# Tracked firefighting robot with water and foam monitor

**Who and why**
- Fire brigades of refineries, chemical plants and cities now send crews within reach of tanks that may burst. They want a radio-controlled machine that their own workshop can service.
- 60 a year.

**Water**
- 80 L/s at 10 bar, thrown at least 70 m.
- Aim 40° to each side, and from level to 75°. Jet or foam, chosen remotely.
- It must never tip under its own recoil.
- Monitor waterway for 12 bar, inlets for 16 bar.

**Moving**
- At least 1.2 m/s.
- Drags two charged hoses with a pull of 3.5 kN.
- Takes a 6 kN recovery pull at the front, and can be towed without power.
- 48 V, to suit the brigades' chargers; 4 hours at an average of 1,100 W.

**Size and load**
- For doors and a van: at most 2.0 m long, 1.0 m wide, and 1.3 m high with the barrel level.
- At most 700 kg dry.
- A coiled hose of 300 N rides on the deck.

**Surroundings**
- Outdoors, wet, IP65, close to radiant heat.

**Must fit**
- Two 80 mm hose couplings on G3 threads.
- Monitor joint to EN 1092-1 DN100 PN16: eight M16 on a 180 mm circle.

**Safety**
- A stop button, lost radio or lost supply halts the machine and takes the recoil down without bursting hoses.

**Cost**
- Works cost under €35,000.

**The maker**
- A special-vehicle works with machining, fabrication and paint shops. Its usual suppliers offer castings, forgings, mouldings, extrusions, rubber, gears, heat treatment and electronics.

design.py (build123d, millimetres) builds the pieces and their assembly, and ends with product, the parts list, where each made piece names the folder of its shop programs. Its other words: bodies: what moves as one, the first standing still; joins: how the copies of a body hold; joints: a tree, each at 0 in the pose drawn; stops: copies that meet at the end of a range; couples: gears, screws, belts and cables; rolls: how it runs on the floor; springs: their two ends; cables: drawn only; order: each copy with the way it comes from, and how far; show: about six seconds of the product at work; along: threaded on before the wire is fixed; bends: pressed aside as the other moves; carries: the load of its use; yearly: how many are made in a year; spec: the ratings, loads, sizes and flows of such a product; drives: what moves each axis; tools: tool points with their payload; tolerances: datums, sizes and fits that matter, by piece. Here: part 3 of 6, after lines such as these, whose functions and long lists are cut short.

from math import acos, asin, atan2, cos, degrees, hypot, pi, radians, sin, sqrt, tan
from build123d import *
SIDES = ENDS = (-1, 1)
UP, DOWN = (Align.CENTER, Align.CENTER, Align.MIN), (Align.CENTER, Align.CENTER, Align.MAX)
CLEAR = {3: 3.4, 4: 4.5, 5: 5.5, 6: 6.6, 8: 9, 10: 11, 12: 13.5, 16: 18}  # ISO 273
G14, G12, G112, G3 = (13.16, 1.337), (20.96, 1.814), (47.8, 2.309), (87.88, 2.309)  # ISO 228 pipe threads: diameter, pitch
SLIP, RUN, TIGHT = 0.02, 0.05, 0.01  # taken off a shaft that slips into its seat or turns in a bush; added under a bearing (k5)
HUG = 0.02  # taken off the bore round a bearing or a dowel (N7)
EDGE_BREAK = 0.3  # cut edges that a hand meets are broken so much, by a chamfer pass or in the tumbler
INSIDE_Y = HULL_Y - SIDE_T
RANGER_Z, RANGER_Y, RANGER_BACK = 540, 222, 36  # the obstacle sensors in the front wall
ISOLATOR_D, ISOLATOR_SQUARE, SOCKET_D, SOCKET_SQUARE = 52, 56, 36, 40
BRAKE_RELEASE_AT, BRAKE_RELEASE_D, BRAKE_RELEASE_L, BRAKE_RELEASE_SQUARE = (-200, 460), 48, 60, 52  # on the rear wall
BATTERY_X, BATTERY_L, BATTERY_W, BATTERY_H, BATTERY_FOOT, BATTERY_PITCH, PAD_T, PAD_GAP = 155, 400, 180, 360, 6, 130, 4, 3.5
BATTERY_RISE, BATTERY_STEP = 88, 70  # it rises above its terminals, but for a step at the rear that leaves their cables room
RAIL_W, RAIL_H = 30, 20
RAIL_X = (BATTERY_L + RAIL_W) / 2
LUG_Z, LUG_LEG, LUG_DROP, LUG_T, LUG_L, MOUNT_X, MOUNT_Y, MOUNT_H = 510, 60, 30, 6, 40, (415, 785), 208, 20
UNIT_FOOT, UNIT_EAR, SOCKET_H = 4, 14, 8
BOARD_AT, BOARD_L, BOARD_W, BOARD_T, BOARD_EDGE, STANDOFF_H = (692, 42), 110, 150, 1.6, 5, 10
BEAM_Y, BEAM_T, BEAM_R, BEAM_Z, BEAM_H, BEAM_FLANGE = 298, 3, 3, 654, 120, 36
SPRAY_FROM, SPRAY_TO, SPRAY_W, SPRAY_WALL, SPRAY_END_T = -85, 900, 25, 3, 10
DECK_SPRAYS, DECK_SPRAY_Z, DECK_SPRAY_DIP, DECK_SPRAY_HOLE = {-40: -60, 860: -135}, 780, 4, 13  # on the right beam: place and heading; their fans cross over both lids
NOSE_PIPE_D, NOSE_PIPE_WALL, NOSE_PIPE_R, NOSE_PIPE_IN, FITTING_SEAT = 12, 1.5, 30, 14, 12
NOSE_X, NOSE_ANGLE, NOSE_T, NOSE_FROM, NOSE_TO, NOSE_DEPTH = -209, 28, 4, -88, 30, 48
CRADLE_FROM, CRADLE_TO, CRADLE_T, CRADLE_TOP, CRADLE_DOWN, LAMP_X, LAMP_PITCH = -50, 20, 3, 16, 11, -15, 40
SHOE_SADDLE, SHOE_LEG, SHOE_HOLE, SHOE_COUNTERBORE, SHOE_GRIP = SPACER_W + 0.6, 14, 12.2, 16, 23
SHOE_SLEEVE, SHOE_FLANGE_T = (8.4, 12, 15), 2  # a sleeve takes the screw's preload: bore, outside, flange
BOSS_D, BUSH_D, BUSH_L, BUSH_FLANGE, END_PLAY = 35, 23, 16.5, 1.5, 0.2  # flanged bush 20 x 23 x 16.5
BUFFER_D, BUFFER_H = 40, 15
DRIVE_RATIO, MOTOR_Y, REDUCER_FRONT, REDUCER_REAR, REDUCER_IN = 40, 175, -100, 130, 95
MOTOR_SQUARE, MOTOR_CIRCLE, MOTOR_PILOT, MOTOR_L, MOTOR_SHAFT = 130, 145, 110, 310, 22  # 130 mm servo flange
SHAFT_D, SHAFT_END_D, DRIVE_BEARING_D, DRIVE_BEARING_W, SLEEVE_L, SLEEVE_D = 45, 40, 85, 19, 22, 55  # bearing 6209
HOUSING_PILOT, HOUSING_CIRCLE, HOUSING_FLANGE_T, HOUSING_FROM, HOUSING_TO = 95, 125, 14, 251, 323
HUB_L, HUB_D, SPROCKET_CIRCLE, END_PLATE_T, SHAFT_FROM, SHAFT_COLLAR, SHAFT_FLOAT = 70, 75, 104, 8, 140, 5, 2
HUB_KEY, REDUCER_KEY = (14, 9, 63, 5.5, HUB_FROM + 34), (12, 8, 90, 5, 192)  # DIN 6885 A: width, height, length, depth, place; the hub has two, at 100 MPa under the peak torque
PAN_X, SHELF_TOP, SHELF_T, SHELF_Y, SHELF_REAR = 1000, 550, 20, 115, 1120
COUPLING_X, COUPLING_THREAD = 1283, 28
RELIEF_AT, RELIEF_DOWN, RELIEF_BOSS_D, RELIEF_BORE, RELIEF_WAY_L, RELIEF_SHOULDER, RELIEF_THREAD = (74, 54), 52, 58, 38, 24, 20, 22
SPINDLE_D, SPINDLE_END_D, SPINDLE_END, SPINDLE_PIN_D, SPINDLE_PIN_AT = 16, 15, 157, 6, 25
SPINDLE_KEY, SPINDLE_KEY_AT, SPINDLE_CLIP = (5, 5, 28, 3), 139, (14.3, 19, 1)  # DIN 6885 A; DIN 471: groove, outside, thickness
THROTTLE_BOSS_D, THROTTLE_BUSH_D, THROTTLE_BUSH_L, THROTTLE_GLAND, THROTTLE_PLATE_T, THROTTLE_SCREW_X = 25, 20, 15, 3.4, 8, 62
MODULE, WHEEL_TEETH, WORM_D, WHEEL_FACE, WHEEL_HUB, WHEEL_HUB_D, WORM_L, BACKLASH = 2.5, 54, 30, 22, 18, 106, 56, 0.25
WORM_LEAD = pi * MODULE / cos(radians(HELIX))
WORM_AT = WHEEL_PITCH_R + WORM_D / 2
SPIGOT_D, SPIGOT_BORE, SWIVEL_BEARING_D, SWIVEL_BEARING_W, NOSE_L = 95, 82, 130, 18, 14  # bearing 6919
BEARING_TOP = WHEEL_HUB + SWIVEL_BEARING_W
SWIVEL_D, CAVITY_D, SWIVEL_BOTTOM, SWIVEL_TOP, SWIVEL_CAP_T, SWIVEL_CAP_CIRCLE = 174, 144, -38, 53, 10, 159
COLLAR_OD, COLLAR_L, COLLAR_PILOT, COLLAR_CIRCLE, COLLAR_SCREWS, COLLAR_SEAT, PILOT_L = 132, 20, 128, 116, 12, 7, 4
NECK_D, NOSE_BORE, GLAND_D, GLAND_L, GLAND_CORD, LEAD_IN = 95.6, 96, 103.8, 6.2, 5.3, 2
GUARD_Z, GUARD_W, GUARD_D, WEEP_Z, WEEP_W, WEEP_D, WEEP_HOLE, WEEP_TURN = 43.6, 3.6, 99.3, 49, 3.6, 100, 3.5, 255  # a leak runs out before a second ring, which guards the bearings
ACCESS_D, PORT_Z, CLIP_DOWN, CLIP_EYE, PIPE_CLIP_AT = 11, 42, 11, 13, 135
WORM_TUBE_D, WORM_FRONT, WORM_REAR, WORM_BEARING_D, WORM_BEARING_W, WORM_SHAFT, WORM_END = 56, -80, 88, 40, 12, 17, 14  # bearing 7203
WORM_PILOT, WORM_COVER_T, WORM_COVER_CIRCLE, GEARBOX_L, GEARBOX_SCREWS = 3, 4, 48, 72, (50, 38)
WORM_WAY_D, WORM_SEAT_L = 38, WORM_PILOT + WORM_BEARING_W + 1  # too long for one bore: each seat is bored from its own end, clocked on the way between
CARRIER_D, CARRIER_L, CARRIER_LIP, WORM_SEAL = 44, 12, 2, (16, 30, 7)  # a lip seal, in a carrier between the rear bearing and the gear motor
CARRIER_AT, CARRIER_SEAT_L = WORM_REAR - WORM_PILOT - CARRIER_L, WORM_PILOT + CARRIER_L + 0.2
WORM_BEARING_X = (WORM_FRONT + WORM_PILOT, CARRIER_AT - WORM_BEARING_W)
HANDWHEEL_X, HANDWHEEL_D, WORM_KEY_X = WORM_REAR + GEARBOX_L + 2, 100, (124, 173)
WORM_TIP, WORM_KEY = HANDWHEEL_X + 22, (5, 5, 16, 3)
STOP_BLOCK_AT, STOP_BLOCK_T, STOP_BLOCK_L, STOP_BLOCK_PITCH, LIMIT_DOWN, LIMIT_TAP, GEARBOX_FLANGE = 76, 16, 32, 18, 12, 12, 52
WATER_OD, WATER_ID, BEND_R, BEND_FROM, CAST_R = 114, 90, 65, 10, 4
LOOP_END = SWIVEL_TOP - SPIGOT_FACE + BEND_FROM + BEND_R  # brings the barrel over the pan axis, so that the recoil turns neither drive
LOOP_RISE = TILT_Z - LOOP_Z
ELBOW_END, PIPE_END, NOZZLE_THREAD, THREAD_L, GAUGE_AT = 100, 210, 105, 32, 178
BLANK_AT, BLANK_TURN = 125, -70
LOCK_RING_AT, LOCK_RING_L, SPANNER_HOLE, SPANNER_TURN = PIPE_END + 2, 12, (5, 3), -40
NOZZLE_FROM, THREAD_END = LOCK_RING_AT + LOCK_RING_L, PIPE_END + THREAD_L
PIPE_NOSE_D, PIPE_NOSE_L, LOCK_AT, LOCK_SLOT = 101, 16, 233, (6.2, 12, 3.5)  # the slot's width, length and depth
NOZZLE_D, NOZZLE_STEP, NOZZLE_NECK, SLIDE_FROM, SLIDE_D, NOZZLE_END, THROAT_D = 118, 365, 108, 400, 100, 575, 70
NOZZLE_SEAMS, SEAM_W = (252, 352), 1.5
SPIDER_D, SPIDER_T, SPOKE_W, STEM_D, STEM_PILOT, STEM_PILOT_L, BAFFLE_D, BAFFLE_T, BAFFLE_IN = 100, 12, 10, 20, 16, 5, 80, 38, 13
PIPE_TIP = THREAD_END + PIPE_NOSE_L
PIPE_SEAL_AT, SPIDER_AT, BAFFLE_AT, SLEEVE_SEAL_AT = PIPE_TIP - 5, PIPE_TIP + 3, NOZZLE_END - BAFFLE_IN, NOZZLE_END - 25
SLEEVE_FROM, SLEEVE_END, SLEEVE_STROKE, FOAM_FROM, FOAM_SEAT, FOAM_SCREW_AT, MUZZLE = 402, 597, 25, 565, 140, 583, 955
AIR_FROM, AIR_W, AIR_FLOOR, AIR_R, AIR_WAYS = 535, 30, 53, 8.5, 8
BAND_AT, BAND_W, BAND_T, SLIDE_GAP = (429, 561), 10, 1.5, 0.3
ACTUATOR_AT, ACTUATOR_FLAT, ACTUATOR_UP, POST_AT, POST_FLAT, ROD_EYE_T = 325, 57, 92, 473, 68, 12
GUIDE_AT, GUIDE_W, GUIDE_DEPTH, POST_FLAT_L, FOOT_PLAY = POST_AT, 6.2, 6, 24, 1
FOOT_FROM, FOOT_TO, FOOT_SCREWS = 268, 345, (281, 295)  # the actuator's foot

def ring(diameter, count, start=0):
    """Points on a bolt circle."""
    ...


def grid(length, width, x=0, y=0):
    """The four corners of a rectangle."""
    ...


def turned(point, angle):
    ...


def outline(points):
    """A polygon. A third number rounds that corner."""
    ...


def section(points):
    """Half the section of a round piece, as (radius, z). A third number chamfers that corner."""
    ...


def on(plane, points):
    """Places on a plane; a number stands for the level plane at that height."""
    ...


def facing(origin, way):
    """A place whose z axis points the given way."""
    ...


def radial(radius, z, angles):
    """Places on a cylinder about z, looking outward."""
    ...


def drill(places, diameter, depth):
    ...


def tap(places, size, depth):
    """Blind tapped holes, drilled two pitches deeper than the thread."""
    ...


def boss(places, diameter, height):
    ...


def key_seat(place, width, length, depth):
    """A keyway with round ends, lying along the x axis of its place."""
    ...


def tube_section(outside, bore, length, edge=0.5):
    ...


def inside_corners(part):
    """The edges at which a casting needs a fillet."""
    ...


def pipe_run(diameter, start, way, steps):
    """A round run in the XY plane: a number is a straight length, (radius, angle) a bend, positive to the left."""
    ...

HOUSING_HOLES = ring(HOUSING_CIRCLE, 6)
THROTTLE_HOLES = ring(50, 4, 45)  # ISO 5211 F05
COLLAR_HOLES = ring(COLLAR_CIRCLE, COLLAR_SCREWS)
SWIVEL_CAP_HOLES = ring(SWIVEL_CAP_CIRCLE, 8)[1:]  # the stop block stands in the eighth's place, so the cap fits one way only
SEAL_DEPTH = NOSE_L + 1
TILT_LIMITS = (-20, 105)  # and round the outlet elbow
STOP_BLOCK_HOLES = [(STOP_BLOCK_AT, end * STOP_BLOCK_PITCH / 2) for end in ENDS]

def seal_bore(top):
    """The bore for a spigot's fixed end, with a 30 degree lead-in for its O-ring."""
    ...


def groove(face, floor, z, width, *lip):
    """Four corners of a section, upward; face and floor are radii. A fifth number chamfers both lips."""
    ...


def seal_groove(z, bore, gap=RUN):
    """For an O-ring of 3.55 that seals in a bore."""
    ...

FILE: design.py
WORM_ROOT, WORM_OUTSIDE = WORM_D / 2 - 1.25 * MODULE, WORM_D / 2 + MODULE
WORM_GAP = WORM_LEAD / 2 - 2.5 * MODULE * tan(radians(20))  # width of the thread's groove at its root


def worm_blank():
    seat, end, neck = (WORM_SHAFT + TIGHT) / 2, (WORM_END - SLIP) / 2, 11
    front, land, shoulder = WORM_BEARING_X[0], WORM_SEAL[0] / 2, CARRIER_AT + CARRIER_L
    return section([(0, front), (seat, front, 0.5), (seat, front + WORM_BEARING_W), (neck, front + WORM_BEARING_W), (neck, -WORM_L / 2), (WORM_OUTSIDE, -WORM_L / 2, 4), (WORM_OUTSIDE, WORM_L / 2, 4),
                    (neck, WORM_L / 2), (neck, WORM_BEARING_X[1]), (seat, WORM_BEARING_X[1]), (seat, CARRIER_AT + 0.5), (land, CARRIER_AT + 1), (land, shoulder - 2), (land - 0.6, shoulder), (end, shoulder),
                    (end, WORM_TIP, 0.5), (0, WORM_TIP)])


def make_worm():
    """Single start, right hand; its lead angle is under 5 degrees, so it holds the monitor by itself."""
    flank = (WORM_OUTSIDE + 1 - WORM_ROOT) * tan(radians(20))
    gap = section([(WORM_ROOT, -WORM_GAP / 2), (WORM_OUTSIDE + 1, -WORM_GAP / 2 - flank), (WORM_OUTSIDE + 1, WORM_GAP / 2 + flank), (WORM_ROOT, WORM_GAP / 2)])
    one_turn = Solid.sweep(gap.face(), Edge.make_helix(WORM_LEAD, WORM_LEAD, WORM_D / 2), is_frenet=True)
    with BuildPart() as worm:
        revolve(worm_blank(), Axis.Z)
        for k in range(-5, 5):
            add(Pos(0, 0, k * WORM_LEAD) * one_turn, mode=Mode.SUBTRACT)
        for z in WORM_KEY_X:
            key_seat(facing((WORM_END / 2, 0, z), (1, 0, 0)), WORM_KEY[0], WORM_KEY[2], WORM_KEY[3])
    return worm.part


WORM_FRONT_FACE = Plane((WORM_FRONT, -WORM_AT, 0), x_dir=(0, -1, 0), z_dir=(-1, 0, 0))
WORM_REAR_FACE = Plane((WORM_REAR, -WORM_AT, 0), x_dir=(0, 1, 0), z_dir=(1, 0, 0))
WORM_COVER_HOLES = ring(WORM_COVER_CIRCLE, 4, 45)
GEARBOX_HOLES = grid(*GEARBOX_SCREWS)
NIPPLE = facing((0, SWIVEL_D / 2, 0), (0, 1, 0))
SWIVEL_RIM = SWIVEL_TOP + 3
DRAFT = tan(radians(1.5))


def housing_blank(stock=0.0):
    """The outside of a worm housing, parted at z = 0; stock lies on the faces that are cut."""
    outside, pad = SWIVEL_D / 2, 15  # the pattern's wax fillets between tube, pad and body are not drawn
    with BuildPart() as blank:
        revolve(Plane.XZ * outline([(0, SWIVEL_BOTTOM - stock), (outside + (SWIVEL_BOTTOM - stock) * DRAFT, SWIVEL_BOTTOM - stock), (outside, 0), (outside - 16 * DRAFT, 16, 10), (75, 34, 10),
                                    (75 - (SWIVEL_RIM + stock - 34) * DRAFT, SWIVEL_RIM + stock), (0, SWIVEL_RIM + stock)]), Axis.Z)
        boss([WORM_FRONT_FACE.location * Pos(0, 0, WORM_FRONT - WORM_REAR + 1)], WORM_TUBE_D, WORM_REAR - WORM_FRONT - 1)
        for way in ENDS:
            loft([Plane.XY.offset(way * z) * outline([(WORM_REAR - pad + z * DRAFT, -WORM_AT - 33 + z * DRAFT), (WORM_REAR + stock * (1 - z / 60), -WORM_AT - 33 + z * DRAFT),
                                                      (WORM_REAR + stock * (1 - z / 60), -WORM_AT + 33 - z * DRAFT), (WORM_REAR - pad + z * DRAFT, -WORM_AT + 33 - z * DRAFT)]) for z in (0, 29)], ruled=True)
    return blank.part


def make_worm_housing():
    """Cap, cover and gear motor go on with flange sealant, and the case is packed through its grease nipple."""
    seat, relief, floor = (SWIVEL_BEARING_D - HUG) / 2, 61, BEARING_TOP + 4
    with BuildPart() as housing:
        add(housing_blank())
        revolve(section([(0, SWIVEL_BOTTOM), (CAVITY_D / 2 + 0.8, SWIVEL_BOTTOM), (CAVITY_D / 2, SWIVEL_BOTTOM + 0.8), (CAVITY_D / 2, WHEEL_HUB - 3), (seat, WHEEL_HUB - 3, 1), (seat, BEARING_TOP), (relief, BEARING_TOP),
                         (relief, floor), (NECK_D / 2, floor, 0.5), *groove(NECK_D / 2, GUARD_D / 2, GUARD_Z, GUARD_W), *groove(NECK_D / 2, WEEP_D / 2, WEEP_Z, WEEP_W), (NECK_D / 2, SWIVEL_TOP),
                         (COLLAR_PILOT / 2, SWIVEL_TOP), (COLLAR_PILOT / 2, SWIVEL_RIM - 0.5), (COLLAR_PILOT / 2 + 0.5, SWIVEL_RIM), (0, SWIVEL_RIM)]),
                Axis.Z, mode=Mode.SUBTRACT)
        inside = Plane((0, 0, BEARING_TOP), x_dir=(1, 0, 0), z_dir=(0, 0, -1))
        drill(on(inside, COLLAR_HOLES), CLEAR[6], SWIVEL_TOP - BEARING_TOP)
        drill(on(inside, COLLAR_HOLES), 11, SWIVEL_TOP - COLLAR_SEAT - BEARING_TOP)
        tap(on(inside.offset(BEARING_TOP - SWIVEL_BOTTOM), SWIVEL_CAP_HOLES), 6, 13)
        drill([WORM_REAR_FACE.location], WORM_WAY_D, WORM_REAR - WORM_FRONT)
        drill([WORM_FRONT_FACE.location], WORM_BEARING_D, WORM_SEAT_L)
        drill([WORM_REAR_FACE.location], WORM_BEARING_D, WORM_SEAT_L + CARRIER_L)
        drill([WORM_REAR_FACE.location], CARRIER_D, CARRIER_SEAT_L)
        with Locations(WORM_REAR_FACE):
            Cone(CARRIER_D / 2, CARRIER_D / 2 + LEAD_IN / 2 * tan(radians(30)), LEAD_IN / 2, align=DOWN, mode=Mode.SUBTRACT)
        tap(on(WORM_FRONT_FACE, WORM_COVER_HOLES), 4, 10)
        tap(on(WORM_REAR_FACE, GEARBOX_HOLES), 5, 10)
        drill(radial(SWIVEL_D / 2, WEEP_Z, [WEEP_TURN]), WEEP_HOLE, (SWIVEL_D - NECK_D) / 2)
        drill([NIPPLE], 8, (SWIVEL_D - CAVITY_D) / 2 + 1)  # M8 x 1
    return housing.part


def make_swivel_cap():
    """Holds the lower bearing, and with it the water's thrust."""
    low, seat, pilot = SWIVEL_BOTTOM - SWIVEL_CAP_T, (SWIVEL_BEARING_D - HUG) / 2, CAVITY_D / 2 - RUN
    with BuildPart() as cap:
        revolve(section([(52, low), (SWIVEL_D / 2 - 1, low, 1), (SWIVEL_D / 2 - 1, SWIVEL_BOTTOM), (pilot, SWIVEL_BOTTOM), (pilot, -WHEEL_HUB - 1, 1), (seat, -WHEEL_HUB - 1, 1), (seat, -BEARING_TOP), (61, -BEARING_TOP),
                         (61, -BEARING_TOP - 1), (52, -BEARING_TOP - 1)]), Axis.Z)
        drill(on(SWIVEL_BOTTOM, SWIVEL_CAP_HOLES), CLEAR[6], SWIVEL_CAP_T)
        drill(on(SWIVEL_BOTTOM, STOP_BLOCK_HOLES), 6, SWIVEL_CAP_T)
    return cap.part


def make_stop_block():
    with BuildPart() as block:
        with Locations((STOP_BLOCK_AT, 0, 0)):
            Box(STOP_BLOCK_T, STOP_BLOCK_L, STOP_BLOCK_L, align=DOWN)
        drill(on(0, STOP_BLOCK_HOLES), CLEAR[6], STOP_BLOCK_L)
    return block.part


def make_worm_cover():
    pilot = END_PLAY - WORM_PILOT
    with BuildPart() as cover:
        revolve(section([(0, -1), (16.5, -1), (16.5, pilot), (WORM_BEARING_D / 2 - RUN, pilot, 0.5), (WORM_BEARING_D / 2 - RUN, 0), (WORM_TUBE_D / 2, 0), (WORM_TUBE_D / 2, WORM_COVER_T, 0.5), (0, WORM_COVER_T)]), Axis.Z)
        drill(on(WORM_COVER_T, WORM_COVER_HOLES), CLEAR[4], WORM_COVER_T)
    return cover.part


def make_seal_carrier():
    """Shuts the worm case before the keyways begin: a lip seal runs on the worm's ground land, and an O-ring seals in the housing. It passes the outer ring's thrust to the gear motor's pilot."""
    outside, seat, floor = CARRIER_D / 2 - SLIP, WORM_SEAL[1] / 2, CARRIER_L - CARRIER_LIP
    with BuildPart() as carrier:
        revolve(section([(seat, 0, 1.5), (outside, 0, 0.5), *groove(outside, CARRIER_D / 2 - 1.55, CARRIER_L / 2, 2.65), (outside, CARRIER_L, 0.5), (11, CARRIER_L), (11, floor), (seat, floor)]), Axis.Z)
    return carrier.part


LOOP_R = (LOOP_RISE - BEND_FROM - BEND_R) / 2
LOOP_FACES = (Plane((0, 0, 0), x_dir=(1, 0, 0), z_dir=(0, -1, 0)), Plane((LOOP_END, LOOP_RISE, 0), x_dir=(0, 1, 0), z_dir=(-1, 0, 0)))
ELBOW_FACE = LOOP_FACES[0]
LOOP_CLIPS = [face.location * radial(COLLAR_OD / 2, -CLIP_DOWN, [angle])[0] for face, angle in zip(LOOP_FACES, (255, 105))]  # on the tail side of each collar


def loop_run(diameter, past=0.0):
    """Up from the pan swivel, out to the left, and back over into the tilt swivel."""
    return pipe_run(diameter, (0, -past), (0, 1), [BEND_FROM + past, (BEND_R, -90), LOOP_END + BEND_FROM - BEND_R, (LOOP_R, 180), BEND_FROM + past])


def collar_section():
    return section([(0, 0), (COLLAR_OD / 2, 0), (COLLAR_OD / 2, -COLLAR_L), (WATER_OD / 2 - 8, -COLLAR_L - 6), (0, -COLLAR_L - 6)])


def waterway_blank(run, faces):
    with BuildPart() as blank:
        add(run)
        for face in faces:
            revolve(face * collar_section(), Axis(face.origin, face.z_dir))
        fillet(inside_corners(blank.solid()), CAST_R / 2)
    return blank.part


def loop_blank():
    return waterway_blank(loop_run(WATER_OD), LOOP_FACES)


def make_monitor_loop():
    with BuildPart() as loop:
        add(loop_blank())
        for face in LOOP_FACES:
            revolve(face * section([(COLLAR_PILOT / 2 - RUN, 0), (COLLAR_OD / 2 + 1, 0), (COLLAR_OD / 2 + 1, -PILOT_L), (COLLAR_PILOT / 2 - RUN, -PILOT_L)]), Axis(face.origin, face.z_dir), mode=Mode.SUBTRACT)
        add(loop_run(WATER_ID, 1), mode=Mode.SUBTRACT)
        for face in LOOP_FACES:
            drill(on(face, [(0, 0)]), NOSE_BORE, SEAL_DEPTH)
            drill(on(face, [(0, 0)]), GLAND_D, GLAND_L)
            tap(on(face, COLLAR_HOLES), 6, 15)
        tap(LOOP_CLIPS, 5, 9)
    return loop.part


def elbow_run(diameter, past=0.0):
    return pipe_run(diameter, (0, -past), (0, 1), [BEND_FROM + past, (BEND_R, -90), ELBOW_END - BEND_R + past])


def elbow_blank():
    return waterway_blank(elbow_run(WATER_OD), [ELBOW_FACE])


def make_outlet_elbow():
    """From the tilt swivel into the barrel, which runs along x."""
    with BuildPart() as elbow:
        add(elbow_blank())
        add(elbow_run(WATER_ID, 1), mode=Mode.SUBTRACT)
        revolve(ELBOW_FACE * section([(0, 0), *seal_bore(0), (0, -SEAL_DEPTH)]), Axis(ELBOW_FACE.origin, ELBOW_FACE.z_dir), mode=Mode.SUBTRACT)
        tap(on(ELBOW_FACE, COLLAR_HOLES), 6, 15)
        tap([ELBOW_FACE.location * place for place in radial(COLLAR_OD / 2, -LIMIT_DOWN, [180 + a for a in TILT_LIMITS])], 8, LIMIT_TAP)
    return elbow.part


# The barrel's pieces lie along z, measured from the tilt axis; +x is the top.

PIPE_CLIP = radial(WATER_OD / 2, PIPE_CLIP_AT, [70])[0] * Rot(0, 0, 90)
PIPE_BLANK = radial(WATER_OD / 2, BLANK_AT, [BLANK_TURN])[0]  # a second place for the clip, closed by a painted screw


def make_outlet_pipe():
    """The slot for the lock screw lies opposite the gauge."""
    bore, thread, nose = WATER_ID / 2, NOZZLE_THREAD / 2, PIPE_NOSE_D / 2 - RUN
    with BuildPart() as pipe:
        revolve(section([(bore, ELBOW_END), (WATER_OD / 2, ELBOW_END, 3), (WATER_OD / 2, PIPE_END), (50.6, PIPE_END), (50.6, PIPE_END + 4), (thread, PIPE_END + 4), (thread, THREAD_END, 1.4),
                         (nose, THREAD_END), *seal_groove(PIPE_SEAL_AT, PIPE_NOSE_D), (nose, PIPE_TIP, 0.8), (bore, PIPE_TIP)]), Axis.Z)  # M105 x 2
        key_seat(facing((-thread, 0, LOCK_AT), (-1, 0, 0)), *LOCK_SLOT)
        drill(radial(WATER_OD / 2, GAUGE_AT, [0]), G14[0], 16)  # G1/4
        tap([PIPE_CLIP, PIPE_BLANK], 5, 7.5)
    return pipe.part


def make_lock_ring():
    """A hook spanner jams it against the nozzle body."""
    with BuildPart() as lock:
        revolve(section([(NOZZLE_THREAD / 2, 0), (NOZZLE_D / 2, 0, 1), (NOZZLE_D / 2, LOCK_RING_L, 0.3), (NOZZLE_THREAD / 2, LOCK_RING_L)]), Axis.Z)  # M105 x 2
        drill(radial(NOZZLE_D / 2, LOCK_RING_L / 2, range(SPANNER_TURN, SPANNER_TURN + 360, 120)), *SPANNER_HOLE)
    return lock.part


def make_nozzle_body():
    """Screws on until the actuator's flat is on top, wherever its thread starts. There the lock screw enters the pipe's slot and clocks it, and the lock ring takes up the thread's play."""
    outside, slide, thread, seat = NOZZLE_D / 2, SLIDE_D / 2 - SLIDE_GAP, NOZZLE_THREAD / 2, SPIDER_AT + SPIDER_T
    seams = [corner for z in NOZZLE_SEAMS for corner in groove(outside, outside - 0.6, z, SEAM_W, EDGE_BREAK)]
    rear, front = (groove(slide, SLIDE_D / 2 - BAND_T, z + BAND_W / 2, BAND_W + 0.2) for z in BAND_AT)
    with BuildPart() as body:
        revolve(section([(thread, NOZZLE_FROM), (outside, NOZZLE_FROM, 0.3), *seams, (outside, NOZZLE_STEP, 2), (NOZZLE_NECK / 2, NOZZLE_STEP), (NOZZLE_NECK / 2, SLIDE_FROM, 1), (slide, SLIDE_FROM),
                         *rear, *seal_groove(SLEEVE_SEAL_AT, SLIDE_D, SLIDE_GAP), *front, (slide, NOZZLE_END, 1),
                         (THROAT_D / 2, NOZZLE_END, 4), (THROAT_D / 2, NOZZLE_STEP - 15), (42, seat + 50), (42, seat), (SPIDER_D / 2, seat), (SPIDER_D / 2, SPIDER_AT + 0.5), (PIPE_NOSE_D / 2, SPIDER_AT),
                         (PIPE_NOSE_D / 2, THREAD_END + 5 + LEAD_IN), (PIPE_NOSE_D / 2 + 0.9, THREAD_END + 5), (53, THREAD_END + 5), (53, THREAD_END - 1), (thread, THREAD_END - 1)]), Axis.Z)
        drill(radial(outside, LOCK_AT, [180]), 6, 8)
        with Locations((ACTUATOR_FLAT, 0, FOOT_FROM - FOOT_PLAY)):
            Box(10, NOZZLE_D, FOOT_TO - FOOT_FROM + 2 * FOOT_PLAY, align=(Align.MIN, Align.CENTER, Align.MIN), mode=Mode.SUBTRACT)
        tap([facing((ACTUATOR_FLAT, 0, z), (1, 0, 0)) for z in FOOT_SCREWS], 5, 9)
        key_seat(facing((-SLIDE_D / 2, 0, GUIDE_AT + SLEEVE_STROKE / 2), (-1, 0, 0)), GUIDE_W, SLEEVE_STROKE + GUIDE_W, GUIDE_DEPTH)
    return body.part


def spider_plate(diameter):
    with BuildPart() as plate:
        with BuildSketch():
            Circle(diameter / 2)
            Circle(42, mode=Mode.SUBTRACT)
            Rectangle(90, SPOKE_W)
            Rectangle(SPOKE_W, 90)
            Circle(14)
        extrude(amount=SPIDER_T)
    return plate.part


def make_spider():
    """Pressed into the nozzle body, against the shoulder that the water pulls it onto. It centres the stem, and straightens the stream."""
    seat, relief = SPIDER_D / 2 + 0.03, SPIDER_D / 2 - 0.5
    with BuildPart() as spider:
        add(spider_plate(SPIDER_D + 2))
        revolve(section([*pilot_bore(SPIDER_T, 0), (relief, 0), (relief, 4.5), (seat, 4.5), (seat, SPIDER_T, 0.5)]), Axis.Z, mode=Mode.INTERSECT)
    return spider.part


def pilot_bore(mouth, back):
    """A seat for the stem's pilot, and the hole for its screw."""
    floor = mouth + (STEM_PILOT_L + 1) * (1 if back > mouth else -1)
    return [(STEM_PILOT / 2, mouth, 0.3), (STEM_PILOT / 2, floor), (CLEAR[10] / 2, floor), (CLEAR[10] / 2, back)]


STEM_HALF = (BAFFLE_AT - SPIDER_AT - SPIDER_T) / 2


def make_stem():
    pilot, tip = STEM_PILOT / 2 - SLIP, STEM_HALF + STEM_PILOT_L
    with BuildPart() as stem:
        revolve(section([(0, -tip), (pilot, -tip, 0.5), (pilot, -STEM_HALF), (STEM_D / 2, -STEM_HALF), (STEM_D / 2, STEM_HALF), (pilot, STEM_HALF), (pilot, tip, 0.5), (0, tip)]), Axis.Z)
        tap([facing((0, 0, end * tip), (0, 0, end)) for end in ENDS], 10, 22)
    return stem.part


def make_baffle():
    """The gap between its 45 degree cone and the throat, 1,960 mm2, passes 80 L/s at 10 bar."""
    foot = STEM_D / 2 + 2
    with BuildPart() as baffle:
        revolve(section([*pilot_bore(0, BAFFLE_T), (BAFFLE_D / 2, BAFFLE_T, 2), (BAFFLE_D / 2, BAFFLE_D / 2 - foot), (foot, 0)]), Axis.Z)
    return baffle.part


AIR_ANGLES = [k * 360 / AIR_WAYS for k in range(AIR_WAYS)]
FOAM_ANGLES = [angle + 180 / AIR_WAYS for angle in AIR_ANGLES]

def make_pattern_sleeve():
    """Slid forward, its bore gathers the water into a jet. Drawn back, its lip lets the water spread onto the foam tube's wall,
    and air comes in behind that sheet through eight channels under the tube's collar, 3,700 mm2 in all."""
    bore = SLIDE_D / 2
    with BuildPart() as sleeve:
        revolve(section([(bore, SLEEVE_FROM + LEAD_IN), (bore + 1, SLEEVE_FROM), (56, SLEEVE_FROM, 1), (56, 425), (70, 455), (70, 490), (76, 500), (76, FOAM_FROM), (FOAM_SEAT / 2 - RUN, FOAM_FROM),
                         (FOAM_SEAT / 2 - RUN, SLEEVE_END, 1), (bore, SLEEVE_END, 1)]), Axis.Z)
        with BuildSketch(Plane.XY.offset(AIR_FROM)):
            with PolarLocations(AIR_FLOOR + 20, AIR_WAYS):
                RectangleRounded(40, AIR_W, AIR_R)
        extrude(amount=SLEEVE_END - AIR_FROM, mode=Mode.SUBTRACT)
        with Locations((POST_FLAT, 0, POST_AT)):
            Box(10, 60, POST_FLAT_L, align=(Align.MIN, Align.CENTER, Align.CENTER), mode=Mode.SUBTRACT)
        tap([facing((POST_FLAT, 0, POST_AT), (1, 0, 0))], 8, 12)
        drill(radial(70, GUIDE_AT, [180]), 6, 22)
        tap(radial(FOAM_SEAT / 2 - RUN, FOAM_SCREW_AT, FOAM_ANGLES), 6, 10)
    return sleeve.part


def make_foam_tube():
    bore = 65
    with BuildPart() as tube:
        revolve(section([(FOAM_SEAT / 2, FOAM_FROM, 1), (78, FOAM_FROM, 1), (78, 600), (72, 612), (68, MUZZLE - 22), (71, MUZZLE - 18), (71, MUZZLE, 1.5), (bore, MUZZLE, 0.5), (bore, SLEEVE_END + 18),
                         (FOAM_SEAT / 2, SLEEVE_END + 3)]), Axis.Z)
        drill(radial(78, FOAM_SCREW_AT, FOAM_ANGLES), CLEAR[6], 10)
    return tube.part


POST_L = ACTUATOR_UP - ROD_EYE_T / 2 - POST_FLAT


def make_actuator_post():
    with BuildPart() as post:
        revolve(tube_section(20, 8.5, POST_L), Axis.Z)
    return post.part


# ---------------------------------------------------------------- bought parts, to their catalogue sizes

def hexagon(across, z=0):
    with BuildSketch(Plane.XY.offset(z)) as sketch:
        RegularPolygon(across / 2, 6, major_radius=False)
    return sketch.sketch


def round_part(*points):
    with BuildPart() as part:
        revolve(section(list(points)), Axis.Z)
    return part.part


def make_screw(name):
    """ISO 4762 cap screw, ISO 7380 button head, ISO 10642 countersunk screw, ISO 4017 hexagon bolt or ISO 4026 set screw, by its catalogue name."""
    standard, size = name.split(" M")
    d, length = (int(v) for v in size.split("x"))
    shank = [(0, -length), (d / 2, -length, min(0.6, 0.12 * d)), (d / 2, 0)]
    with BuildPart() as screw:
        if standard == "ISO4762":
            head, key = {3: (5.5, 2.5), 4: (7, 3), 5: (8.5, 4), 6: (10, 5), 8: (13, 6), 10: (16, 8), 12: (18, 10)}[d]
            revolve(section([*shank, (head / 2, 0), (head / 2, d, d / 10), (0, d)]), Axis.Z)
            extrude(hexagon(key, d), -0.55 * d, mode=Mode.SUBTRACT)
        elif standard == "ISO7380":
            head, key, high = {3: 5.7, 4: 7.6, 5: 9.5, 6: 10.5, 8: 14, 10: 17.5}[d], {3: 2, 4: 2.5, 5: 3, 6: 4, 8: 5, 10: 6}[d], 0.55 * d
            revolve(section([*shank, (head / 2, 0), (head / 2, 0.15 * high), (0.42 * head, 0.55 * high), (0.22 * head, high), (0, high)]), Axis.Z)
            extrude(hexagon(key, high), -0.6 * high, mode=Mode.SUBTRACT)
        elif standard == "ISO10642":
            revolve(section([*shank[:2], (d / 2, -0.62 * d), (1.12 * d, 0), (0, 0)]), Axis.Z)
            extrude(hexagon(0.6 * d), -0.44 * d, mode=Mode.SUBTRACT)
        elif standard == "ISO4017":
            across, high = {8: (13, 5.3), 10: (16, 6.4), 12: (18, 7.5), 16: (24, 10)}[d]
            revolve(section([*shank, (0, 0)]), Axis.Z)
            extrude(hexagon(across), high)
        else:
            revolve(section([*shank, (0, 0)]), Axis.Z)
            extrude(hexagon(d / 2), -d / 2, mode=Mode.SUBTRACT)
    return screw.part


def make_nut(d):
    """ISO 7040 M6 with its nylon insert, or ISO 4032 M12."""
    across, flats, high = {6: (10, 5.2, 7), 12: (18, 10.8, 10.8)}[d]
    with BuildPart() as nut:
        extrude(hexagon(across), flats)
        Cylinder(0.45 * across, high, align=UP)
        drill(on(high, [(0, 0)]), d, high)
    return nut.part


def make_ring(bore, outside, width):
    return round_part((bore / 2, 0), (outside / 2, 0), (outside / 2, width), (bore / 2, width))


def make_o_ring(bore, cord):
    with BuildPart() as o_ring:
        Torus((bore + cord) / 2, cord / 2)
    return o_ring.part


def make_key(width, height, length):
    with BuildPart() as key:
        with BuildSketch():
            SlotOverall(length, width)
        extrude(amount=height)
    return key.part


def make_bush(bore, outside):
    flange = bore / 2 + 5
    return round_part((bore / 2, BUSH_FLANGE - BUSH_L), (outside / 2, BUSH_FLANGE - BUSH_L, 0.5), (outside / 2, 0), (flange, 0), (flange, BUSH_FLANGE), (bore / 2, BUSH_FLANGE))


def make_shoe_sleeve():
    bore, outside, flange = (diameter / 2 for diameter in SHOE_SLEEVE)
    top = SHOE_GRIP + SHOE_FLANGE_T
    return round_part((bore, 0), (outside, 0), (outside, SHOE_GRIP), (flange, SHOE_GRIP), (flange, top), (bore, top))


def make_dowel(diameter, length):
    return round_part((0, 0), (diameter / 2, 0, diameter / 10), (diameter / 2, length, diameter / 10), (0, length))


def make_buffer():
    return round_part((0, -16), (4, -16), (4, 0), (BUFFER_D / 2, 0), (BUFFER_D / 2, BUFFER_H, 1), (0, BUFFER_H))


def make_rubber_mount():
    return round_part((0, -10), (3, -10), (3, 0), (12.5, 0), (12.5, MOUNT_H), (3, MOUNT_H), (3, MOUNT_H - 8), (0, MOUNT_H - 8))


def make_standoff():
    with BuildPart() as standoff:
        extrude(hexagon(5.5), STANDOFF_H)
        Cylinder(1.5, 6, align=DOWN)
        drill(on(STANDOFF_H, [(0, 0)]), 3, 6)
    return standoff.part


MOTOR_FACE = Plane((REDUCER_REAR, 0, MOTOR_Y), x_dir=(0, 1, 0), z_dir=(1, 0, 0))  # in the reducer's coordinates
MOTOR_HOLES = ring(MOTOR_CIRCLE, 4, 45)
REDUCER_SLEEVE, INPUT_D, CROWN_D, CROWN_T, CROWN_Y, HUB_SCREW_AT = 55, 40, 150, 20, MOTOR_Y + 20.5, 30


def make_reducer():
    """Bevel-helical, hollow shaft, flange mounted. z is the distance from the robot's middle."""
    with BuildPart() as case:
        extrude(Plane.XY.offset(REDUCER_IN) * outline([(REDUCER_FRONT, -105, 70), (REDUCER_REAR, -105, 12), (REDUCER_REAR, 105, 12), (REDUCER_FRONT, 105, 70)]), INSIDE_Y - REDUCER_IN)
        drill(on(INSIDE_Y, [(0, 0)]), HOUSING_PILOT, INSIDE_Y - HOUSING_FROM + 1)
        drill(on(INSIDE_Y, [(0, 0)]), REDUCER_SLEEVE + 0.4, INSIDE_Y - REDUCER_IN)
        drill(on(INSIDE_Y, HOUSING_HOLES), 8, 20)
        drill(on(CROWN_Y + CROWN_T + 0.2, [(0, 0)]), CROWN_D + 2, CROWN_T + 1)
        drill(on(MOTOR_FACE, [(0, 0)]), MOTOR_PILOT, 5)
        drill(on(MOTOR_FACE, [(0, 0)]), INPUT_D + 0.4, REDUCER_REAR - 20)
        drill(on(MOTOR_FACE, MOTOR_HOLES), 8, 20)
        drill([facing((REDUCER_REAR - HUB_SCREW_AT, side * 105, MOTOR_Y), (0, side, 0)) for side in SIDES], 10, 105)  # for the key of the hub's set screw
    return case.part


def keyed_sleeve(outside, bore, start, stop, width, top):
    with BuildPart() as sleeve:
        revolve(section([(bore / 2, start), (outside / 2, start), (outside / 2, stop), (bore / 2, stop)]), Axis.Z)
        with Locations((0, 0, start)):
            Box(top, width, stop - start, align=(Align.MIN, Align.CENTER, Align.MIN), mode=Mode.SUBTRACT)
    return sleeve.part


def make_reducer_output():
    """The hollow shaft with its gear."""
    with BuildPart() as output:
        boss(on(CROWN_Y, [(0, 0)]), CROWN_D, CROWN_T)
        drill(on(CROWN_Y + CROWN_T, [(0, 0)]), REDUCER_SLEEVE, CROWN_T)
        add(keyed_sleeve(REDUCER_SLEEVE, SHAFT_END_D, REDUCER_IN, HOUSING_FROM - SHAFT_COLLAR - SHAFT_FLOAT, REDUCER_KEY[0], SHAFT_END_D / 2 + REDUCER_KEY[1] - REDUCER_KEY[3] + 0.3))
    return output.part


def make_reducer_input():
    with BuildPart() as hub:
        add(keyed_sleeve(INPUT_D, MOTOR_SHAFT, REDUCER_SLEEVE / 2 + 1 - REDUCER_REAR, -6, 6, MOTOR_SHAFT / 2 + 2.8))
        drill(radial(INPUT_D / 2, -HUB_SCREW_AT, [0]), 6, 9)
    return hub.part


MOTOR_BODY, MOTOR_BOX_UP, MOTOR_BOX_AT = 235, 90, 190
BRAKE_LEVER_AT, BRAKE_ANCHOR_AT, BRAKE_CABLE_UP = MOTOR_BODY + 10, MOTOR_L - 12, 125
MOTOR_PLUGS = {"U": (22, 172, 16), "V": (0, 172, 16), "W": (-22, 172, 16), "encoder": (-18, 208, 12), "brake": (18, 208, 12)}  # on its terminal box: y, z, diameter


def make_track_motor():
    """z runs back from the flange, and +x is the top. The brake and the encoder lie under the round cover; a cable from the rear wall pulls its lever, and frees the brake for towing."""
    with BuildPart() as motor:
        extrude(outline([(*p, 8) for p in (grid(MOTOR_SQUARE, MOTOR_SQUARE)[k] for k in (0, 1, 3, 2))]), 14)
        extrude(Plane.XY.offset(14) * outline([turned(p, 90 * k) for k in range(4) for p in ((MOTOR_SQUARE / 2, -23), (MOTOR_SQUARE / 2, 23))]), MOTOR_BODY - 14)
        boss(on(MOTOR_BODY, [(0, 0)]), 118, MOTOR_L - MOTOR_BODY)
        Cylinder(MOTOR_PILOT / 2 - SLIP, 4, align=DOWN)
        with Locations((MOTOR_BOX_UP, 0, MOTOR_BOX_AT)):
            Box(26, 66, 64, align=(Align.MAX, Align.CENTER, Align.CENTER))
        for y, z, diameter in MOTOR_PLUGS.values():
            boss([facing((MOTOR_BOX_UP, y, z), (1, 0, 0))], diameter, SOCKET_H)
        boss(radial(55, BRAKE_LEVER_AT, [0]), 8, 60)
        boss(radial(BRAKE_CABLE_UP - 10, BRAKE_LEVER_AT, [0]), 16, 20)
        with Locations((0, 0, BRAKE_ANCHOR_AT)):
            Box(BRAKE_CABLE_UP + 10, 24, 6, align=(Align.MIN, Align.CENTER, Align.MAX))
        drill(on(BRAKE_ANCHOR_AT, [(BRAKE_CABLE_UP, 0)]), 3, 6)
        drill(on(14, MOTOR_HOLES), CLEAR[8], 14)
        drill(on(200, [(0, 0)]), MOTOR_SHAFT + 0.4, 204)
    return motor.part


def make_track_motor_shaft():
    with BuildPart() as shaft:
        revolve(section([(0, -57), ((MOTOR_SHAFT - SLIP) / 2, -57, 1), ((MOTOR_SHAFT - SLIP) / 2, 199), (0, 199)]), Axis.Z)
        with Locations((0, 0, -32)):
            Box(MOTOR_SHAFT / 2 + 2.5, 6, 40, align=(Align.MIN, Align.CENTER, Align.CENTER))
    return shaft.part


GEAR_MOTOR_X, GEAR_MOTOR_TOP = WORM_REAR + GEARBOX_L / 2, 250 - WORM_AT
GEAR_MOTOR_PLUG = (GEAR_MOTOR_X + 16, GEAR_MOTOR_TOP - 24, 42)


def make_gear_motor():
    """Right-angle gear motor with a hollow shaft, in a swivel's coordinates."""
    with BuildPart() as motor:
        extrude(Plane.YZ.offset(WORM_REAR) * outline([(-WORM_AT - 34, -32, 14), (12, -32, 5), (12, 32, 5), (-WORM_AT - 34, 32, 14)]), GEARBOX_L)
        with Locations((WORM_REAR + GEARBOX_FLANGE, 32 - WORM_AT, 0)):
            Box(GEARBOX_L, 70, 70, align=(Align.MIN, Align.MAX, Align.CENTER), mode=Mode.SUBTRACT)
        with Locations(WORM_REAR_FACE.offset(GEARBOX_FLANGE)):
            Cone(26, 19, GEARBOX_L - GEARBOX_FLANGE, align=UP)
        top = facing((GEAR_MOTOR_X, 12, 0), (0, 1, 0))
        boss([top], 73, 8)
        boss([top], 66, GEAR_MOTOR_TOP - 24)
        boss([top], 62, GEAR_MOTOR_TOP - 12)  # the encoder's cap
        boss([Pos(*GEAR_MOTOR_PLUG[:2], 20)], 16, GEAR_MOTOR_PLUG[2] - 20)
        boss(on(WORM_REAR_FACE.offset(-WORM_PILOT), [(0, 0)]), CARRIER_D - 2 * RUN, WORM_PILOT)
        drill(on(WORM_REAR_FACE.offset(GEARBOX_L), [(0, 0)]), 33, GEARBOX_L + WORM_PILOT)
        drill(on(WORM_REAR_FACE.offset(GEARBOX_FLANGE), GEARBOX_HOLES), CLEAR[5], GEARBOX_FLANGE)
    return motor.part


def make_gear_motor_output():
    return keyed_sleeve(32.6, WORM_END, WORM_REAR - WORM_PILOT + 0.5, HANDWHEEL_X, 5, WORM_END / 2 + 2.3)


def make_handwheel():
    """Three spokes; it turns the worm and the gear motor when the power is off. Its hub is closed, and is bedded on the hollow shaft with flange sealant, so the keyway stays dry."""
    with BuildPart() as wheel:
        with Locations((0, 0, HANDWHEEL_X + 18)):
            Torus(HANDWHEEL_D / 2 - 6, 6)
            with PolarLocations(HANDWHEEL_D / 4 - 2, 3):
                Box(HANDWHEEL_D / 2 - 10, 8, 6)
        boss(on(HANDWHEEL_X, [(0, 0)]), 30, 26)
        drill(on(HANDWHEEL_X + 24, [(0, 0)]), WORM_END, 24)
        with Locations((0, 0, HANDWHEEL_X)):
            Box(WORM_END / 2 + 2.3, 5, 24, align=(Align.MIN, Align.CENTER, Align.MIN), mode=Mode.SUBTRACT)
        drill(radial(15, HANDWHEEL_X + 6, [180]), 5, 10)
    return wheel.part


ROD_FROM, ACTUATOR_PLUG = ACTUATOR_AT + 62, (ACTUATOR_UP + 22, 22, ACTUATOR_AT - 29)


def make_actuator():
    """In the barrel's coordinates."""
    axis = Plane((ACTUATOR_UP, 0, 0))
    with BuildPart() as case:
        with Locations((ACTUATOR_FLAT, 0, FOOT_TO)):
            Box(5, 26, FOOT_TO - FOOT_FROM, align=(Align.MIN, Align.CENTER, Align.MAX))
            Box(ACTUATOR_UP - ACTUATOR_FLAT, 22, 39, align=(Align.MIN, Align.CENTER, Align.MAX))
        boss(on(axis.offset(ACTUATOR_AT - 19), [(0, 0)]), 36, 40)
        boss(on(axis.offset(ACTUATOR_AT + 21), [(0, 0)]), 26, 105)
        boss([facing((ACTUATOR_UP + 22, -30, ACTUATOR_AT - 4), (0, 1, 0))], 34, 60)
        boss([Pos(*ACTUATOR_PLUG)], 10, 16)
        drill(on(axis.offset(ACTUATOR_AT + 126), [(0, 0)]), 14.2, ACTUATOR_AT + 126 - ROD_FROM)
        drill([facing((ACTUATOR_FLAT + 5, 0, z), (1, 0, 0)) for z in FOOT_SCREWS], CLEAR[5], 5)
    return case.part


def make_actuator_rod():
    with BuildPart() as rod:
        boss([Pos(ACTUATOR_UP, 0, ROD_FROM)], 14, POST_AT - 14 - ROD_FROM)
        with Locations((ACTUATOR_UP, 0, POST_AT - 3)):
            Box(ROD_EYE_T, 20, 26)
        drill([facing((ACTUATOR_UP + ROD_EYE_T / 2, 0, POST_AT), (1, 0, 0))], 8.4, ROD_EYE_T)
    return rod.part


def make_gauge():
    """Back connection G1/4."""
    return round_part((0, -11), (G14[0] / 2, -11), (G14[0] / 2, 0), (9, 0), (9, 9), (30, 9, 2), (30, 32), (32, 32), (32, 38), (28, 38), (28, 36), (0, 36))


RELEASE_PLUGS, RELEASE_FACE = ring(136, 2, -15)[:1] + ring(136, 2, 15)[:1], 8


def make_coupling():
    """Screws on a G3 nipple. Its release lets the hose go when the robot must withdraw."""
    with BuildPart() as body:
        revolve(section([(G3[0] / 2, 0), (62, 0, 2), (62, 18), (77, 18, 2), (77, 28), (74, 28), (74, 106, 3), (66, 106), (66, 118, 3), (33, 118), (33, 60), (39, COUPLING_THREAD),
                         (G3[0] / 2, COUPLING_THREAD)]), Axis.Z)
        boss(on(RELEASE_FACE, RELEASE_PLUGS), 10, 12)
    return body.part


THROTTLE_FACE, THROTTLE_PLUG = SHELF_Y + THROTTLE_PLATE_T, (0, -62, 195)


def make_throttle_actuator():
    """About the spindle. The knob on its cover works the valve by hand."""
    with BuildPart() as case:
        boss(on(THROTTLE_FACE, [(0, 0)]), 65, 10)
        extrude(Pos(-18, 0) * rounded_plan(146, 100, 15, THROTTLE_FACE + 10), 116)
        boss(on(THROTTLE_FACE + 126, [(0, 0)]), 50, 16)
        boss([facing(THROTTLE_PLUG, (0, 1, 0))], 14, 14)
        drill([facing((0, 0, THROTTLE_FACE), (0, 0, -1))], 30.4, 36)
        drill([facing((*hole, THROTTLE_FACE), (0, 0, -1)) for hole in THROTTLE_HOLES], 6, 12)
    return case.part


def make_throttle_output():
    return keyed_sleeve(30, SPINDLE_END_D, THROTTLE_FACE + 0.5, THROTTLE_FACE + 35.8, SPINDLE_KEY[0], SPINDLE_END_D / 2 + 2.3)


def make_coupling_nose():
    """Takes the female half of an 80 mm hose."""
    return round_part((33, 118), (43, 118), (43, 126), (39, 126), (39, 140), (41, 140), (41, 156, 3), (33, 156))


def make_relief_valve():
    """It screws on a G1 1/2 nipple and blows down between the tracks; its spring case points forward."""
    with BuildPart() as valve:
        extrude(hexagon(60), 16)
        revolve(section([(0, 16), (30, 16), (33, 26), (33, 76, 3), (0, 76)]), Axis.Z)
        boss([facing((0, 0, 50), (-1, 0, 0))], 42, 90)
        boss([facing((-90, 0, 50), (-1, 0, 0))], 20, 10)
        drill([facing((0, 0, 0), (0, 0, -1))], G112[0], RELIEF_THREAD + 1)
        drill(on(76, [(0, 0)]), 54, 16)
    return valve.part


def make_spray_valve():
    with BuildPart() as valve:
        Box(42, 56, 42, align=UP)
        Cylinder(G12[0] / 2, 13, align=DOWN)
        boss([facing((-21, 0, 24), (-1, 0, 0))], 32, 34)
        boss([facing((-40, 0, 24), (0, -1, 0))], 12, 24)
        boss([facing((0, side * 28, 24), (0, side, 0)) for side in SIDES], 20, 22)
        drill(on(0, [(0, 0)]), 12, 13)
    return valve.part


def fitting(thread, length, across, high, nose, bore):
    """A screwed-in fitting: thread, hexagon, round nose (diameter, length) and bore."""
    with BuildPart() as part:
        extrude(hexagon(across), high)
        Cylinder(thread / 2, length, align=DOWN)
        if nose:
            boss(on(high, [(0, 0)]), *nose)
        if bore:
            drill(on(high + nose[1], [(0, 0)]), bore, high + nose[1] + length)
    return part.part


def make_gland():
    return fitting(16, 8, 19, 5.5, (21.2, 19.5), 10)


def make_spray_nozzle():
    """Its deflector throws a curtain square to its axis, which screens the hull's side and falls on the track."""
    with BuildPart() as nozzle:
        add(fitting(12, 7, 22, 8, (15, 3), 3))
        boss(on(11, [(0, 0)]), 7, 3)
        boss(on(14, [(0, 0)]), 15, 3)
        drill(on(14, [(0, 0)]), 3, 3)
        drill(radial(4, 12.5, (0, 90, 180, 270)), 2, 3.5)
    return nozzle.part


def make_hose_tail():
    return fitting(G14[0], 9, 19, 8, (16, 20), 8)


def make_drain_cock():
    with BuildPart() as cock:
        add(fitting(G14[0], 9, 19, 16, (12, 10), None))
        with Locations((0, 13, 8)):
            Box(26, 8, 6)
    return cock.part


def make_pipe_fitting():
    with BuildPart() as part:
        add(fitting(G14[0], 9, 19, 8, (18, FITTING_SEAT + NOSE_PIPE_IN - 8), 7))
        drill(on(FITTING_SEAT + NOSE_PIPE_IN, [(0, 0)]), NOSE_PIPE_D, NOSE_PIPE_IN)
    return part.part


def make_nose_nozzle():
    """Hangs on the end of its pipe, and throws a full cone along x: over the front wall, its glands and sensors, and the underside of the nose plate."""
    with BuildPart() as nozzle:
        extrude(hexagon(17), NOSE_PIPE_IN)
        revolve(section([(0, -30), (3, -30), (8, -8), (8, 0), (0, 0)]), Axis.Z)
        boss([facing((0, 0, -16), (1, 0, 0))], 9, 10)
        drill(on(NOSE_PIPE_IN, [(0, 0)]), NOSE_PIPE_D, NOSE_PIPE_IN)
        drill(on(0, [(0, 0)]), 6, 19)
        drill(radial(10, -16, [0]), 2.5, 10)
    return nozzle.part


DECK_STEM = DECK_SPRAY_Z - BEAM_Z - SPRAY_W / 2
DECK_TIP = Location((0, 0, DECK_STEM), (0, 90 + DECK_SPRAY_DIP, 0))


def make_deck_nozzle():
    """A stem with a swivel head, which lays a flat fan along x onto the lids."""
    with BuildPart() as nozzle:
        boss(on(-5, [(0, 0)]), 12, DECK_STEM)
        extrude(hexagon(17, DECK_STEM - 20), 10)
        revolve(section([(0, DECK_STEM - 10), (8, DECK_STEM - 10), (8, DECK_STEM + 7, 2), (0, DECK_STEM + 7)]), Axis.Z)
        boss([DECK_TIP], 9, 11)
        drill(on(DECK_STEM + 2, [(0, 0)]), 6, DECK_STEM + 7)
        drill([DECK_TIP * Pos(0, 0, 11)], 2.5, 11)
    return nozzle.part


def make_grease_nipple():
    return fitting(8, 6, 9, 3, (6.5, 7), None)


PRESSURE_PLUG = 70


def make_pressure_transmitter():
    return fitting(G14[0], 12, 22, 10, (20, PRESSURE_PLUG - 10), None)


def make_cable_clip():
    """A cushioned P-clip; the cable runs along y, beside the screw."""
    eye = Plane((-CLIP_EYE, 0, 6), x_dir=(1, 0, 0), z_dir=(0, 1, 0))
    with BuildPart() as clip:
        with Locations((5, 0, 0)):
            Box(CLIP_EYE + 5, 12, 2, align=(Align.MAX, Align.CENTER, Align.MIN))
        with BuildSketch(eye):
            Circle(5.8)
        extrude(amount=6, both=True)
        drill(on(eye.offset(6), [(0, 0)]), 8.4, 12)
        drill(on(2, [(0, 0)]), CLEAR[5], 2)
    return clip.part


def make_vent():
    return fitting(12, 7, 17, 4, (16, 4), None)


def make_obstacle_sensor():
    return round_part((0, -RANGER_BACK), (10, -RANGER_BACK), (10, -9), (11, -9), (11, 0), (17, 0), (17, 14, 2), (0, 14))


def make_antenna():
    return round_part((0, -14), (6, -14), (6, 0), (9, 0), (9, 18), (6, 26), (5, 190, 2), (0, 190))


def make_gas_sensor():
    return round_part((0, -14), (6, -14), (6, 0), (13, 0), (13, 4), (22, 4, 2), (22, 42, 2), (10, 42), (10, 62, 2), (0, 62))


BEACON_PLUG = (33, 0, 82)


def make_beacon():
    with BuildPart() as body:
        revolve(section([(4, 14), (4, 0), (13, 0), (13, 5), (23, 5, 2), (23, 112), (0, 112), (0, 14)]), Axis.Z)
        boss([facing((0, 0, BEACON_PLUG[2]), (1, 0, 0))], 12, BEACON_PLUG[0])
    return body.part


def make_beacon_dome():
    with BuildPart() as dome:
        revolve(Plane.XZ * outline([(0, 112), (21, 112), (21, 150, 17), (0, 150)]), Axis.Z)
    return dome.part


def make_marker_lamp():
    with BuildPart() as lamp:
        revolve(Plane.XZ * outline([(0, -12), (8, -12), (8, 0), (16, 0), (16, 34, 13), (0, 34)]), Axis.Z)
    return lamp.part


LAMP_L, LAMP_AXIS, LAMP_TAIL = 106, 27.5, 14


def tube_lamp(profile):
    """A lamp or a camera that looks toward -x, on a flat foot; its profile is (radius, length from its back)."""
    back = Plane((LAMP_L / 2, 0, LAMP_AXIS), x_dir=(0, 0, 1), z_dir=(-1, 0, 0))
    with BuildPart() as lamp:
        revolve(back * section([(0, -LAMP_TAIL), (7, -LAMP_TAIL), (7, 0), *profile]), Axis(back.origin, back.z_dir))
        Box(LAMP_PITCH + 16, 20, 8, align=UP)
        drill([facing((end * LAMP_PITCH / 2, 0, 0), (0, 0, -1)) for end in ENDS], 6, 11)
    return lamp.part


def make_spot_lamp():
    return tube_lamp([(23, 0, 2), (23, LAMP_L, 1), (19, LAMP_L), (19, LAMP_L - 3), (0, LAMP_L - 3)])


def make_camera():
    return tube_lamp([(27, 0, 2), (27, 20), (24, 20), (24, 46), (27, 46), (27, 60), (24, 60), (24, 86), (27, 86), (27, LAMP_L, 1), (21, LAMP_L), (21, LAMP_L - 8), (0, LAMP_L - 8)])


HEADLAMP_BACK, HEADLAMP_PLUG = (-30, 0, 6), (-22, 0, -21)  # from the middle of its foot


def make_headlamp():
    """Level on the sloping nose plate."""
    slope, back = Rot(0, -NOSE_ANGLE, 0), Plane(HEADLAMP_BACK, x_dir=(0, 0, 1), z_dir=(-1, 0, 0))
    with BuildPart() as lamp:
        revolve(back * section([(0, 0), (34, 0), (50, 22), (50, 56), (53, 56), (53, 70, 3), (45, 70), (45, 67), (0, 67)]), Axis(back.origin, back.z_dir))
        boss([facing((HEADLAMP_BACK[0], 0, HEADLAMP_PLUG[2]), (1, 0, 0))], 12, HEADLAMP_PLUG[0] - HEADLAMP_BACK[0])
        with Locations(slope):
            Box(56, 30, 22, align=UP)
        drill([slope * Rot(180, 0, 0)], 8, 15)
    return lamp.part


def make_stop_button():
    """Mushroom head, 22 mm mount, with a potted back."""
    return round_part((0, -40), (10, -40), (10, -9), (11, -9), (11, 0), (17, 0), (17, 10), (10, 10), (10, 20), (20, 20), (20, 32, 4), (0, 32))


def panel_unit(body, depth, square, front):
    with BuildPart() as unit:
        extrude(outline([(*p, 4) for p in (grid(square + 12, square + 12)[k] for k in (0, 1, 3, 2))]), 5)
        Cylinder(body / 2, depth, align=DOWN)
        boss(on(5, [(0, 0)]), *front)
        drill(on(5, grid(square, square)), CLEAR[4], 5)
    return unit.part


def make_isolator():
    with BuildPart() as isolator:
        add(panel_unit(ISOLATOR_D, 55, ISOLATOR_SQUARE, (46, 10)))
        with Locations((0, 0, 15)):
            Box(12, 52, 18, align=UP)
    return isolator.part


def make_brake_release():
    """A quarter turn of its handle pulls both brakes' cables by a cam, which stays past centre, and opens its switch."""
    with BuildPart() as release:
        add(panel_unit(BRAKE_RELEASE_D, BRAKE_RELEASE_L, BRAKE_RELEASE_SQUARE, (26, 24)))
        extrude(rounded_plan(18, 80, 8, 29), 16)
    return release.part


def make_charge_socket():
    return panel_unit(SOCKET_D, 34, SOCKET_SQUARE, (38, 20))


BATTERY_HOLES = grid(2 * RAIL_X, BATTERY_PITCH)
TERMINALS, TERMINAL_H, HANDLE_X = {"plus": (165, 42), "minus": (165, -55), "charge": (165, 0)}, 22, 110


def make_battery():
    """A foot at each end, and two bail handles for a hoist."""
    with BuildPart() as battery:
        Box(BATTERY_L, BATTERY_W, BATTERY_H, align=UP)
        with Locations((-BATTERY_STEP / 2, 0, BATTERY_H)):
            Box(BATTERY_L - BATTERY_STEP, BATTERY_W, BATTERY_RISE, align=UP)
        Box(2 * RAIL_X + RAIL_W, BATTERY_W, BATTERY_FOOT, align=UP)
        boss(on(BATTERY_H, TERMINALS.values()), 30, TERMINAL_H)
        for end in ENDS:
            add(Plane.YZ.offset(end * HANDLE_X) * pipe_run(14, (-65, BATTERY_H + BATTERY_RISE), (0, 1), [35, (15, -90), 100, (15, -90), 35]))
        drill(on(BATTERY_FOOT, BATTERY_HOLES), CLEAR[8], BATTERY_FOOT)
    return battery.part
